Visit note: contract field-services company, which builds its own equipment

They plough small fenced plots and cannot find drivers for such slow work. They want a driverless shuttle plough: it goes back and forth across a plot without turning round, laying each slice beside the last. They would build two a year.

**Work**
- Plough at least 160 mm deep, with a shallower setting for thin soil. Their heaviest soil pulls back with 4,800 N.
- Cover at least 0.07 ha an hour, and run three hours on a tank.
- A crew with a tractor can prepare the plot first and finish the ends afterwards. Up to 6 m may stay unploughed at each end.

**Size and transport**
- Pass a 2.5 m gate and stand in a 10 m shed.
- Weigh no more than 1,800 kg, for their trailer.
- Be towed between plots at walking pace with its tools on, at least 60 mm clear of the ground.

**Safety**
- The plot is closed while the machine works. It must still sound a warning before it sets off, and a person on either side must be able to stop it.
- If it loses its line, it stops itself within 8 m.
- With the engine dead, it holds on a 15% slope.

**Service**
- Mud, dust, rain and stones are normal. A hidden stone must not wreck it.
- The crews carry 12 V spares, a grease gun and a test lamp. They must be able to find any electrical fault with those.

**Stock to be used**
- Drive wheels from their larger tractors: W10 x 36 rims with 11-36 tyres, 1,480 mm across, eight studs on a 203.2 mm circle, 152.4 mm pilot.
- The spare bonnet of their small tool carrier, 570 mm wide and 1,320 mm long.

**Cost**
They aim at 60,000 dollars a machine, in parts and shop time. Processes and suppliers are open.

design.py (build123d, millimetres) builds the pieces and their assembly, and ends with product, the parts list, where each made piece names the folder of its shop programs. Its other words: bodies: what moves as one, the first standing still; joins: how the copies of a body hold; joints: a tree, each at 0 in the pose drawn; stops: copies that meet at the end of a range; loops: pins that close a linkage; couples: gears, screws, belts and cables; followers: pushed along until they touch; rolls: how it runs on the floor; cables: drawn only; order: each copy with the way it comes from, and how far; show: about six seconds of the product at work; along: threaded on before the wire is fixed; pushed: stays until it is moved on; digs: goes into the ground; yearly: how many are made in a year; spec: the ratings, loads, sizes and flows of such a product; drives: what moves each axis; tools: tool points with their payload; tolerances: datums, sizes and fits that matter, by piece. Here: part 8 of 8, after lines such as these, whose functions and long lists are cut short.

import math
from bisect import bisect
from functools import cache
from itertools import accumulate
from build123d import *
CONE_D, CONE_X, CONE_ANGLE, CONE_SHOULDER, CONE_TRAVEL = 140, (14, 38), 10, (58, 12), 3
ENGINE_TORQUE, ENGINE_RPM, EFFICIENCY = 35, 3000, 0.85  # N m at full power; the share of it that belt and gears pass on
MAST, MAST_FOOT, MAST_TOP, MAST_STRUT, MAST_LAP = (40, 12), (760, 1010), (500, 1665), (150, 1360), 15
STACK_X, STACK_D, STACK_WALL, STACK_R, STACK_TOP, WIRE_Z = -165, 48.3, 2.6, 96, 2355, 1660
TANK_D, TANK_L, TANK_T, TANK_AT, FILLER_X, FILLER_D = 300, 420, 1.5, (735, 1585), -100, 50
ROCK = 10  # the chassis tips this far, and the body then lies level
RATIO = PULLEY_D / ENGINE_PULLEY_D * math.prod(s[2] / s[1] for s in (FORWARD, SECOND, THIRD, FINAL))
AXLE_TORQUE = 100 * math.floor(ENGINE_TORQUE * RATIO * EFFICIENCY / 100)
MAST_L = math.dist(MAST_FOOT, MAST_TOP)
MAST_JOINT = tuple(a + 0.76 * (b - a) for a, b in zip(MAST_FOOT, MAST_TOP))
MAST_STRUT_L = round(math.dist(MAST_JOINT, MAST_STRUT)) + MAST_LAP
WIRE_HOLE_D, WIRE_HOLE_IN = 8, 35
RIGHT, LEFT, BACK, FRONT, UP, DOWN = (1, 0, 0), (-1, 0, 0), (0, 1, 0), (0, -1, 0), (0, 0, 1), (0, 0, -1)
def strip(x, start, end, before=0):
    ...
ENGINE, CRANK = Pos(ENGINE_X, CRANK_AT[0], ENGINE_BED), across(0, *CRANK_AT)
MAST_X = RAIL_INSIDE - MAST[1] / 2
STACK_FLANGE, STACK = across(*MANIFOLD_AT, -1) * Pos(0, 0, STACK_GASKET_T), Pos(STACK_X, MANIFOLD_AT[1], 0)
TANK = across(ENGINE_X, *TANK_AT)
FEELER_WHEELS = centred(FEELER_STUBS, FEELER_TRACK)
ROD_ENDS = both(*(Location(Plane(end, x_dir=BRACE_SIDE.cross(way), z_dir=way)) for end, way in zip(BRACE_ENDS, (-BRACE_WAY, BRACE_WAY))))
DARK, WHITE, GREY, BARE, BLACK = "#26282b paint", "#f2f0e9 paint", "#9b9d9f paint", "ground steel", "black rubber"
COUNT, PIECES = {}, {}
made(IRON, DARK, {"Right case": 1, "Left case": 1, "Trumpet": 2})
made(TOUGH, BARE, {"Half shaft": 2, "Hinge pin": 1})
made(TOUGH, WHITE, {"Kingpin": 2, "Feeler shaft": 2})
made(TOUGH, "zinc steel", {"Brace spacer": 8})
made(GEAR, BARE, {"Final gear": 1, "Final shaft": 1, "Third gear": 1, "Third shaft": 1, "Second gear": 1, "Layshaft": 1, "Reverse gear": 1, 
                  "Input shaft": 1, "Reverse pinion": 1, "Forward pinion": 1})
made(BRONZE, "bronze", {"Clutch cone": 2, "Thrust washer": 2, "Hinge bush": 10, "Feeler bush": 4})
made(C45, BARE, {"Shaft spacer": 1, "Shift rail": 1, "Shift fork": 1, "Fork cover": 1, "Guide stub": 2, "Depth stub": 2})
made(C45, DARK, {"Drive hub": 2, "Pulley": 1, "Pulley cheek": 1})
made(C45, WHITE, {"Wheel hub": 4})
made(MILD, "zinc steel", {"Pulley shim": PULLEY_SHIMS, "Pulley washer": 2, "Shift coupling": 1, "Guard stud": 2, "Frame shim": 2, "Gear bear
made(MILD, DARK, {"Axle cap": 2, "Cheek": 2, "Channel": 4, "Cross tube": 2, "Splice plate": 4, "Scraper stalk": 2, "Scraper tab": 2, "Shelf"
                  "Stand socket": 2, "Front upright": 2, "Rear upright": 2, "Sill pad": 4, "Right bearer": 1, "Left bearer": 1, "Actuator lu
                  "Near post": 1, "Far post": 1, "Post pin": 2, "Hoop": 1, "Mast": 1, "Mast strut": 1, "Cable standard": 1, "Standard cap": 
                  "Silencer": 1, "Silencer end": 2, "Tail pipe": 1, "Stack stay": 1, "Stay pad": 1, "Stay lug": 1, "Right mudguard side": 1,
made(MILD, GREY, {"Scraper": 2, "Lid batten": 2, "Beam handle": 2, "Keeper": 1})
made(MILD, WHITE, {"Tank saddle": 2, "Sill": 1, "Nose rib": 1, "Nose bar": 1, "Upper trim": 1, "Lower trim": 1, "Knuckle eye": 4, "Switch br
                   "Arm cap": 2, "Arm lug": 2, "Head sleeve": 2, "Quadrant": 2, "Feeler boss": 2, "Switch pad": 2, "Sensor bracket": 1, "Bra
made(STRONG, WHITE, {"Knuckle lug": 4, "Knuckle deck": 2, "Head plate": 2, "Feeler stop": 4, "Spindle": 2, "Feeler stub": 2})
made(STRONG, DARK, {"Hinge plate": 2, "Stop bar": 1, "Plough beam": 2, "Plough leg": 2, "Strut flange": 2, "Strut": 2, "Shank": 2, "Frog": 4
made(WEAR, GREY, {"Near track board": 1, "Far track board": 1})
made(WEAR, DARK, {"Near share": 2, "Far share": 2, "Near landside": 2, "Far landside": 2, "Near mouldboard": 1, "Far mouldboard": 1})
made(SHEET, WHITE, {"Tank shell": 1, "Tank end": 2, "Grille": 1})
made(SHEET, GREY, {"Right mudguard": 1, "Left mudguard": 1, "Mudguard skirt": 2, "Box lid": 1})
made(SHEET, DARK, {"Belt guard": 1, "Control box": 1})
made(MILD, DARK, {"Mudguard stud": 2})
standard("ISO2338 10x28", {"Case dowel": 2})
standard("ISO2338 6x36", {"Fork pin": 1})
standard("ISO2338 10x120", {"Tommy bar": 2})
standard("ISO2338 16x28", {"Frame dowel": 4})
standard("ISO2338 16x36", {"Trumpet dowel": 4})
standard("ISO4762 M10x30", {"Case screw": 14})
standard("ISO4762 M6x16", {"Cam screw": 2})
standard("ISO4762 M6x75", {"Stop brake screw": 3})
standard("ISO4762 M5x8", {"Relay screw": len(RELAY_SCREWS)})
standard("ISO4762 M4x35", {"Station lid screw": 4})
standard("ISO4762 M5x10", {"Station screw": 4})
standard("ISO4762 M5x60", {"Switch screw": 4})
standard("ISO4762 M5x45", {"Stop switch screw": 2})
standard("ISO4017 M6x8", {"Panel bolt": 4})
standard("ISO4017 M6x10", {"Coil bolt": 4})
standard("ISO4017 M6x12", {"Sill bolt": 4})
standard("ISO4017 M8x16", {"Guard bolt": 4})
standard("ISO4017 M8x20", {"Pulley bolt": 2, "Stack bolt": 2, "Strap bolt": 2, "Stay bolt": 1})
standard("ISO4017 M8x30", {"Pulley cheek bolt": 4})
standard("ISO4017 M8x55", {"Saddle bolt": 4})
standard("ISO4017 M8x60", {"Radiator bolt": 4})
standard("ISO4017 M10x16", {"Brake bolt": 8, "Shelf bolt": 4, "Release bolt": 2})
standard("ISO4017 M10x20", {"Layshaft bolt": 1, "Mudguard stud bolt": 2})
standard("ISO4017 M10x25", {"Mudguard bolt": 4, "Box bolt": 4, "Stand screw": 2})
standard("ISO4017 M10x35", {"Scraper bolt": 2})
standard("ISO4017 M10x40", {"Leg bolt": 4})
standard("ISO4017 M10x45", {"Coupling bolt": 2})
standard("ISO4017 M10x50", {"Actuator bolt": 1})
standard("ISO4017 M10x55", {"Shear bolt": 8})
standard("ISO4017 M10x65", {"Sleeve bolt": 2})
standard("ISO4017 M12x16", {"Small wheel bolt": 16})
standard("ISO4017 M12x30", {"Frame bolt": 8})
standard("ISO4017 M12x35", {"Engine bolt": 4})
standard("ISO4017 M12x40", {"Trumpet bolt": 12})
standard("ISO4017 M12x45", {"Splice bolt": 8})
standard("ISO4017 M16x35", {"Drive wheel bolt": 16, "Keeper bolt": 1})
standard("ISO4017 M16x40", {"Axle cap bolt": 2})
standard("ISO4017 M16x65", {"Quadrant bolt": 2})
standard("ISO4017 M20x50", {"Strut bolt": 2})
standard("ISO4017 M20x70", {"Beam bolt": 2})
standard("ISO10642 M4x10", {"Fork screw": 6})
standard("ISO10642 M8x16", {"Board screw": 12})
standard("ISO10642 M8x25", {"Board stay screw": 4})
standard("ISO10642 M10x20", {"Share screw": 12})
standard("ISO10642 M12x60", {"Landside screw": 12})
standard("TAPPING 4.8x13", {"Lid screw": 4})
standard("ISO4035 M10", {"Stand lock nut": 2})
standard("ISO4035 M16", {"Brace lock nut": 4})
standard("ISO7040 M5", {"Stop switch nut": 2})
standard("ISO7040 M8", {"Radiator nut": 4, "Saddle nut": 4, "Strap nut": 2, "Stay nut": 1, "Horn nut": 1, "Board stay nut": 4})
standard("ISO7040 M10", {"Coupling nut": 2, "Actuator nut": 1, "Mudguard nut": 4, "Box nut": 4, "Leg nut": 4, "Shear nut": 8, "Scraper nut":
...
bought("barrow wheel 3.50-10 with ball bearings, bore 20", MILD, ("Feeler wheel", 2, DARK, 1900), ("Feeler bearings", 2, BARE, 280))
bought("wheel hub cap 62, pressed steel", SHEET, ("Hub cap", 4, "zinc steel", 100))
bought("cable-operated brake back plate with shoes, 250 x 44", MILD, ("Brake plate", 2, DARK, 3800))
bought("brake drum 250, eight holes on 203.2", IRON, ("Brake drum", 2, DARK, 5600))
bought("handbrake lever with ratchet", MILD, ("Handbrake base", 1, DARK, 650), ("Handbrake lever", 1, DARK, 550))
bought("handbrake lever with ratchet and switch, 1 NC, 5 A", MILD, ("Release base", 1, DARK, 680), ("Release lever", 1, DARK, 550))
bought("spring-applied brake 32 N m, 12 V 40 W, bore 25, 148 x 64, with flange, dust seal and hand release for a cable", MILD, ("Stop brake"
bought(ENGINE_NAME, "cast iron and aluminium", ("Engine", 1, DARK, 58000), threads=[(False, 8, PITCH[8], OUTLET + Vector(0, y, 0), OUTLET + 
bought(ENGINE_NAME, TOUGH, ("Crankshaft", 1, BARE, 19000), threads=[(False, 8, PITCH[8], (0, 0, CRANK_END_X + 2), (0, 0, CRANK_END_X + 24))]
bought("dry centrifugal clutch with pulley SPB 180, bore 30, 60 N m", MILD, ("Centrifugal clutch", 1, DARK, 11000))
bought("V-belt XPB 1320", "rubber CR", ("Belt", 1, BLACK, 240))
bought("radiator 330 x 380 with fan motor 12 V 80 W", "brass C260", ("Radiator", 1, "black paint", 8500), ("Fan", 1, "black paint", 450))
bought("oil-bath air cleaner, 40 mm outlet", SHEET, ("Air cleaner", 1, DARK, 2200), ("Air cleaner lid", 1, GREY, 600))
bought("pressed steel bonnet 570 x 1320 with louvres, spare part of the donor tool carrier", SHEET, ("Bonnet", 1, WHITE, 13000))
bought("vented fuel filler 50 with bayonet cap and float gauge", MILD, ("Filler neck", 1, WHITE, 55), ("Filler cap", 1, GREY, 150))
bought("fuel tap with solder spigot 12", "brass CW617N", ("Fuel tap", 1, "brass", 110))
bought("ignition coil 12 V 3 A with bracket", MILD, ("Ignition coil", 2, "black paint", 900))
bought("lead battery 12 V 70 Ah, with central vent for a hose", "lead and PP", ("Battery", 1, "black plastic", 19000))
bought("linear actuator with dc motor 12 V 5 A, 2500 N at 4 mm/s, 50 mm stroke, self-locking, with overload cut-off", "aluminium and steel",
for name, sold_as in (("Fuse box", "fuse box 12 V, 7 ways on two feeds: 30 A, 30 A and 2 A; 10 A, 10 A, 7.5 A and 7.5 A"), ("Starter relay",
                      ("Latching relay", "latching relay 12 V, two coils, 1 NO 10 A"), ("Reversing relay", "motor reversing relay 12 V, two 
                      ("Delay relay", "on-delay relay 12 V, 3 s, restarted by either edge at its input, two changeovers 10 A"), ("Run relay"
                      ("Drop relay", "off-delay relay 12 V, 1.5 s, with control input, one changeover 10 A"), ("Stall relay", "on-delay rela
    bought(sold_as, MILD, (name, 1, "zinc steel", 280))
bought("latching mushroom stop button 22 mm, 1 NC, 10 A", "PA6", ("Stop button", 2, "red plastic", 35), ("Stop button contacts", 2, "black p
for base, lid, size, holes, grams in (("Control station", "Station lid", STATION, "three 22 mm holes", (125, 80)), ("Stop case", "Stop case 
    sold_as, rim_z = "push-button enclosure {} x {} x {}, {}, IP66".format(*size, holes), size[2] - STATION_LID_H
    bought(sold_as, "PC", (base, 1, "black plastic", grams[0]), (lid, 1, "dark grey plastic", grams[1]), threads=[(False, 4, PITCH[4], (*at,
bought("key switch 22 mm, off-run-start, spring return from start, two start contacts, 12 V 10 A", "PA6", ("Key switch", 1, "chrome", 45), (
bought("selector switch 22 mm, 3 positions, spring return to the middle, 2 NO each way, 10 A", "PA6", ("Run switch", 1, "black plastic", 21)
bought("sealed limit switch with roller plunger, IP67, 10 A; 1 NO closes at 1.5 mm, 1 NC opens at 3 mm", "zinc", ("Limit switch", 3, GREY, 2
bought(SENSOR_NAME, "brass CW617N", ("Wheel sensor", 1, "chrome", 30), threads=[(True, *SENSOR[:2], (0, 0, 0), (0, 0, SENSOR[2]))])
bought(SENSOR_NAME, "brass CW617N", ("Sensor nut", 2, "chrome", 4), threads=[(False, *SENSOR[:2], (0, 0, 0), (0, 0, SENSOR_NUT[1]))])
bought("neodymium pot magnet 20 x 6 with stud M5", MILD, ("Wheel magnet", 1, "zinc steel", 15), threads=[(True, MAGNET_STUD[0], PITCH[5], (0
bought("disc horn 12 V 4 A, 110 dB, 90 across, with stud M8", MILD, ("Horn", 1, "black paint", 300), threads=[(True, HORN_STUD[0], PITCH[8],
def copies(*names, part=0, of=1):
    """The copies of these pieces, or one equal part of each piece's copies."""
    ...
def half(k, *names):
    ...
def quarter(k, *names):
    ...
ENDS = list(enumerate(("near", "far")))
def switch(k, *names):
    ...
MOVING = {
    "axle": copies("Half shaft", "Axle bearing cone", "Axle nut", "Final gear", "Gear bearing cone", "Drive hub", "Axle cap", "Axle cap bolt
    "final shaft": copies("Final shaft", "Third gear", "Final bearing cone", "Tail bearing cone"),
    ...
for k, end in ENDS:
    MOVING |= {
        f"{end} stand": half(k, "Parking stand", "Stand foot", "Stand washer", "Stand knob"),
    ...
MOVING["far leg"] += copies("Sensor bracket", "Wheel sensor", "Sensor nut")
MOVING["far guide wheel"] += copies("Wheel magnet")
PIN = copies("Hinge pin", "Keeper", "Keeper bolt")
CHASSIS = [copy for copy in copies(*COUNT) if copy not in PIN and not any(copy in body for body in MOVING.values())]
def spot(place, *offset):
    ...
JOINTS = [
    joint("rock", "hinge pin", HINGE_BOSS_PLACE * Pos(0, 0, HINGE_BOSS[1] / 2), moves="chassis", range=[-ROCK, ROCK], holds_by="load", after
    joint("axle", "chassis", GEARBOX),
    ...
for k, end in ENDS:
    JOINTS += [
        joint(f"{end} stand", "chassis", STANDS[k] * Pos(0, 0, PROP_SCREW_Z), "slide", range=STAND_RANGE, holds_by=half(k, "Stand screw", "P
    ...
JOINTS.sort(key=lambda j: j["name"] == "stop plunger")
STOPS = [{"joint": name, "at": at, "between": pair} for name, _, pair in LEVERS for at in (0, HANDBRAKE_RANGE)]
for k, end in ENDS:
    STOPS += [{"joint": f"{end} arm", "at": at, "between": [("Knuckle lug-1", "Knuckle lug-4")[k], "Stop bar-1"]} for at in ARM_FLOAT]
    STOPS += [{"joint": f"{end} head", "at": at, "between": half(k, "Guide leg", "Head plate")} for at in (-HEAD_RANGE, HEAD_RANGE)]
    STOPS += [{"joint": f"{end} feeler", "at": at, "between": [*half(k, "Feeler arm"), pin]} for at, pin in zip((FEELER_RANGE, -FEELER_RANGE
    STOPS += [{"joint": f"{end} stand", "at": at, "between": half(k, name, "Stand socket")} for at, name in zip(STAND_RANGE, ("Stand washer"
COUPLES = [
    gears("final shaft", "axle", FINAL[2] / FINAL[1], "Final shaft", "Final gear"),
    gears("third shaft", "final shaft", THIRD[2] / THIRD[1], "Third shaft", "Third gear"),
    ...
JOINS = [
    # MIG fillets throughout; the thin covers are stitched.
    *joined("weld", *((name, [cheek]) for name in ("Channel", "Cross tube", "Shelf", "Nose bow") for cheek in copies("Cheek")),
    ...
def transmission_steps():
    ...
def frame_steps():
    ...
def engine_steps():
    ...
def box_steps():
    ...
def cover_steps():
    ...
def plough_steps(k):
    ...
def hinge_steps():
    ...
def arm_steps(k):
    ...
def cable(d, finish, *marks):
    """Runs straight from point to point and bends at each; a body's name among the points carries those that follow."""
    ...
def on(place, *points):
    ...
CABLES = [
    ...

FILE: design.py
    cable(10, BLACK, *on(TANK, (0, -TANK_D / 2 - 50, 0), (0, -TANK_D / 2 - 110, 0)), (325, 600, 1330), (335, 300, 1390), *on(ENGINE, (165, -130, 250), (70, -130, 250))),  # fuel
    cable(5, "steel", spot(strip(MAST_X, MAST_FOOT, MAST_TOP), 0, 0, MAST_L - WIRE_HOLE_IN), *on(strip(MAST_X, MAST_FOOT, MAST_TOP), (0, 30, MAST_L - WIRE_HOLE_IN)), spot(STACK, -STACK_D / 2, 0, WIRE_Z)),
    cable(5, "steel", *on(strip(MAST_X, MAST_FOOT, MAST_TOP), *((0, y, MAST_L - WIRE_HOLE_IN) for y in (0, -20))),
          *on(strip(MAST_X - MAST[1], MAST_JOINT, MAST_STRUT, MAST_LAP), *((0, y, MAST_STRUT_L - WIRE_HOLE_IN) for y in (-20, 0)))),  # holds up the tip of the mast's strut
]


def pose(seconds, rock, axle=0, shift=0, near=0, far=0):
    return {"move": {"rock": rock, "axle": axle, "shift": shift, "near arm": 3 * near, "near feeler": -12 * near, "far arm": 3 * far, "far feeler": -12 * far}, "seconds": seconds}


product = {
    "name": "Driverless shuttle plough",
    "yearly": 2,
    "pieces": PIECES,
    "bodies": {"hinge pin": PIN, "chassis": CHASSIS, **MOVING},
    "joins": JOINS,
    # The bare castings are bolted up, and their dowel holes reamed through both; case halves and trumpets then stay a marked set
    "tolerances": {"together": [["Right case", "Left case"], ["Right case", "Trumpet"], ["Left case", "Trumpet"], ["Cheek", "Trumpet"]]},
    "joints": JOINTS,
    "stops": STOPS,
    "loops": [{"between": [f"{end} brace", "chassis"], "at": spot(ROD_ENDS[2 * k + 1]), "type": "ball"} for k, end in ENDS],
    "couples": COUPLES,
    "followers": [{"joint": "cone", "between": copies("Shift bearing inner ring", "Shift bearing outer ring"), "pushed": True}, {"joint": "stop plunger", "between": ["Switch plunger-3", "Stop cam-1"], "toward": -1},
                  *({"joint": f"{end} plunger", "between": switch(k, "Switch plunger") + half(k, "Feeler cam"), "toward": -1} for k, end in ENDS)],
    "drives": [{"joint": "axle", "by": ["Engine-1", "Crankshaft-1"], "rated": AXLE_TORQUE, "peak": AXLE_TORQUE, "speed": round(ENGINE_RPM * 6 / RATIO), "brake": True},
               {"joint": "shift", "by": ["Shift actuator-1", "Shift actuator rod-1"], "rated": 2500, "peak": 2500, "speed": 4, "brake": True},
               {"joint": "fan", "by": ["Radiator-1", "Fan-1"], "rated": 0.2, "peak": 0.6, "speed": 15000}],
    "tools": [{"on": f"Feeler tyre-{k + 1}", "at": spot(FEELER_WHEELS[k]), "payload_kg": 0} for k, _ in ENDS],  # the feelers only sense
    "rolls": {"along": list(BACK), "driven_by": "axle",
              "wheels": [["axle", "Right tyre-1", "Left tyre-1"], *([f"{end} guide wheel", *quarter(k, "Small tyre")] for k, end in ENDS), *([f"{end} feeler wheel", *half(k, "Feeler tyre")] for k, end in ENDS)]},
    "digs": copies("Near share", "Far share", "Near mouldboard", "Far mouldboard", "Near track board", "Far track board", "Near landside", "Far landside", "Frog", "Frog side", "Frog web", "Plough leg", "Shank", "Tine",
                   "Share screw", "Board screw", "Landside screw", "Landside nut", "Board stay", "Board stay screw", "Board stay nut"),
    "cables": CABLES,
    "order": [*transmission_steps(), *frame_steps(), *box_steps(), *engine_steps(), *plough_steps(0), *plough_steps(1), *cover_steps(), *hinge_steps(), *arm_steps(0), *arm_steps(1)],
    "show": [pose(0.7, -ROCK), pose(1.6, -ROCK, 100), pose(0.9, -ROCK, 130, near=1), pose(1.1, ROCK, 130, 2 * CONE_TRAVEL), pose(1.3, ROCK, 30, 2 * CONE_TRAVEL), pose(0.8, ROCK, 0, 2 * CONE_TRAVEL, far=1)],
    "spec": {"grams": 1400000, "volts": 12,
             "loads": [{"on": "Near share-1", "newtons": 4800, "way": list(FRONT)}, {"on": "Guide stub-1", "newtons": 1000, "way": list(UP)}]},
}
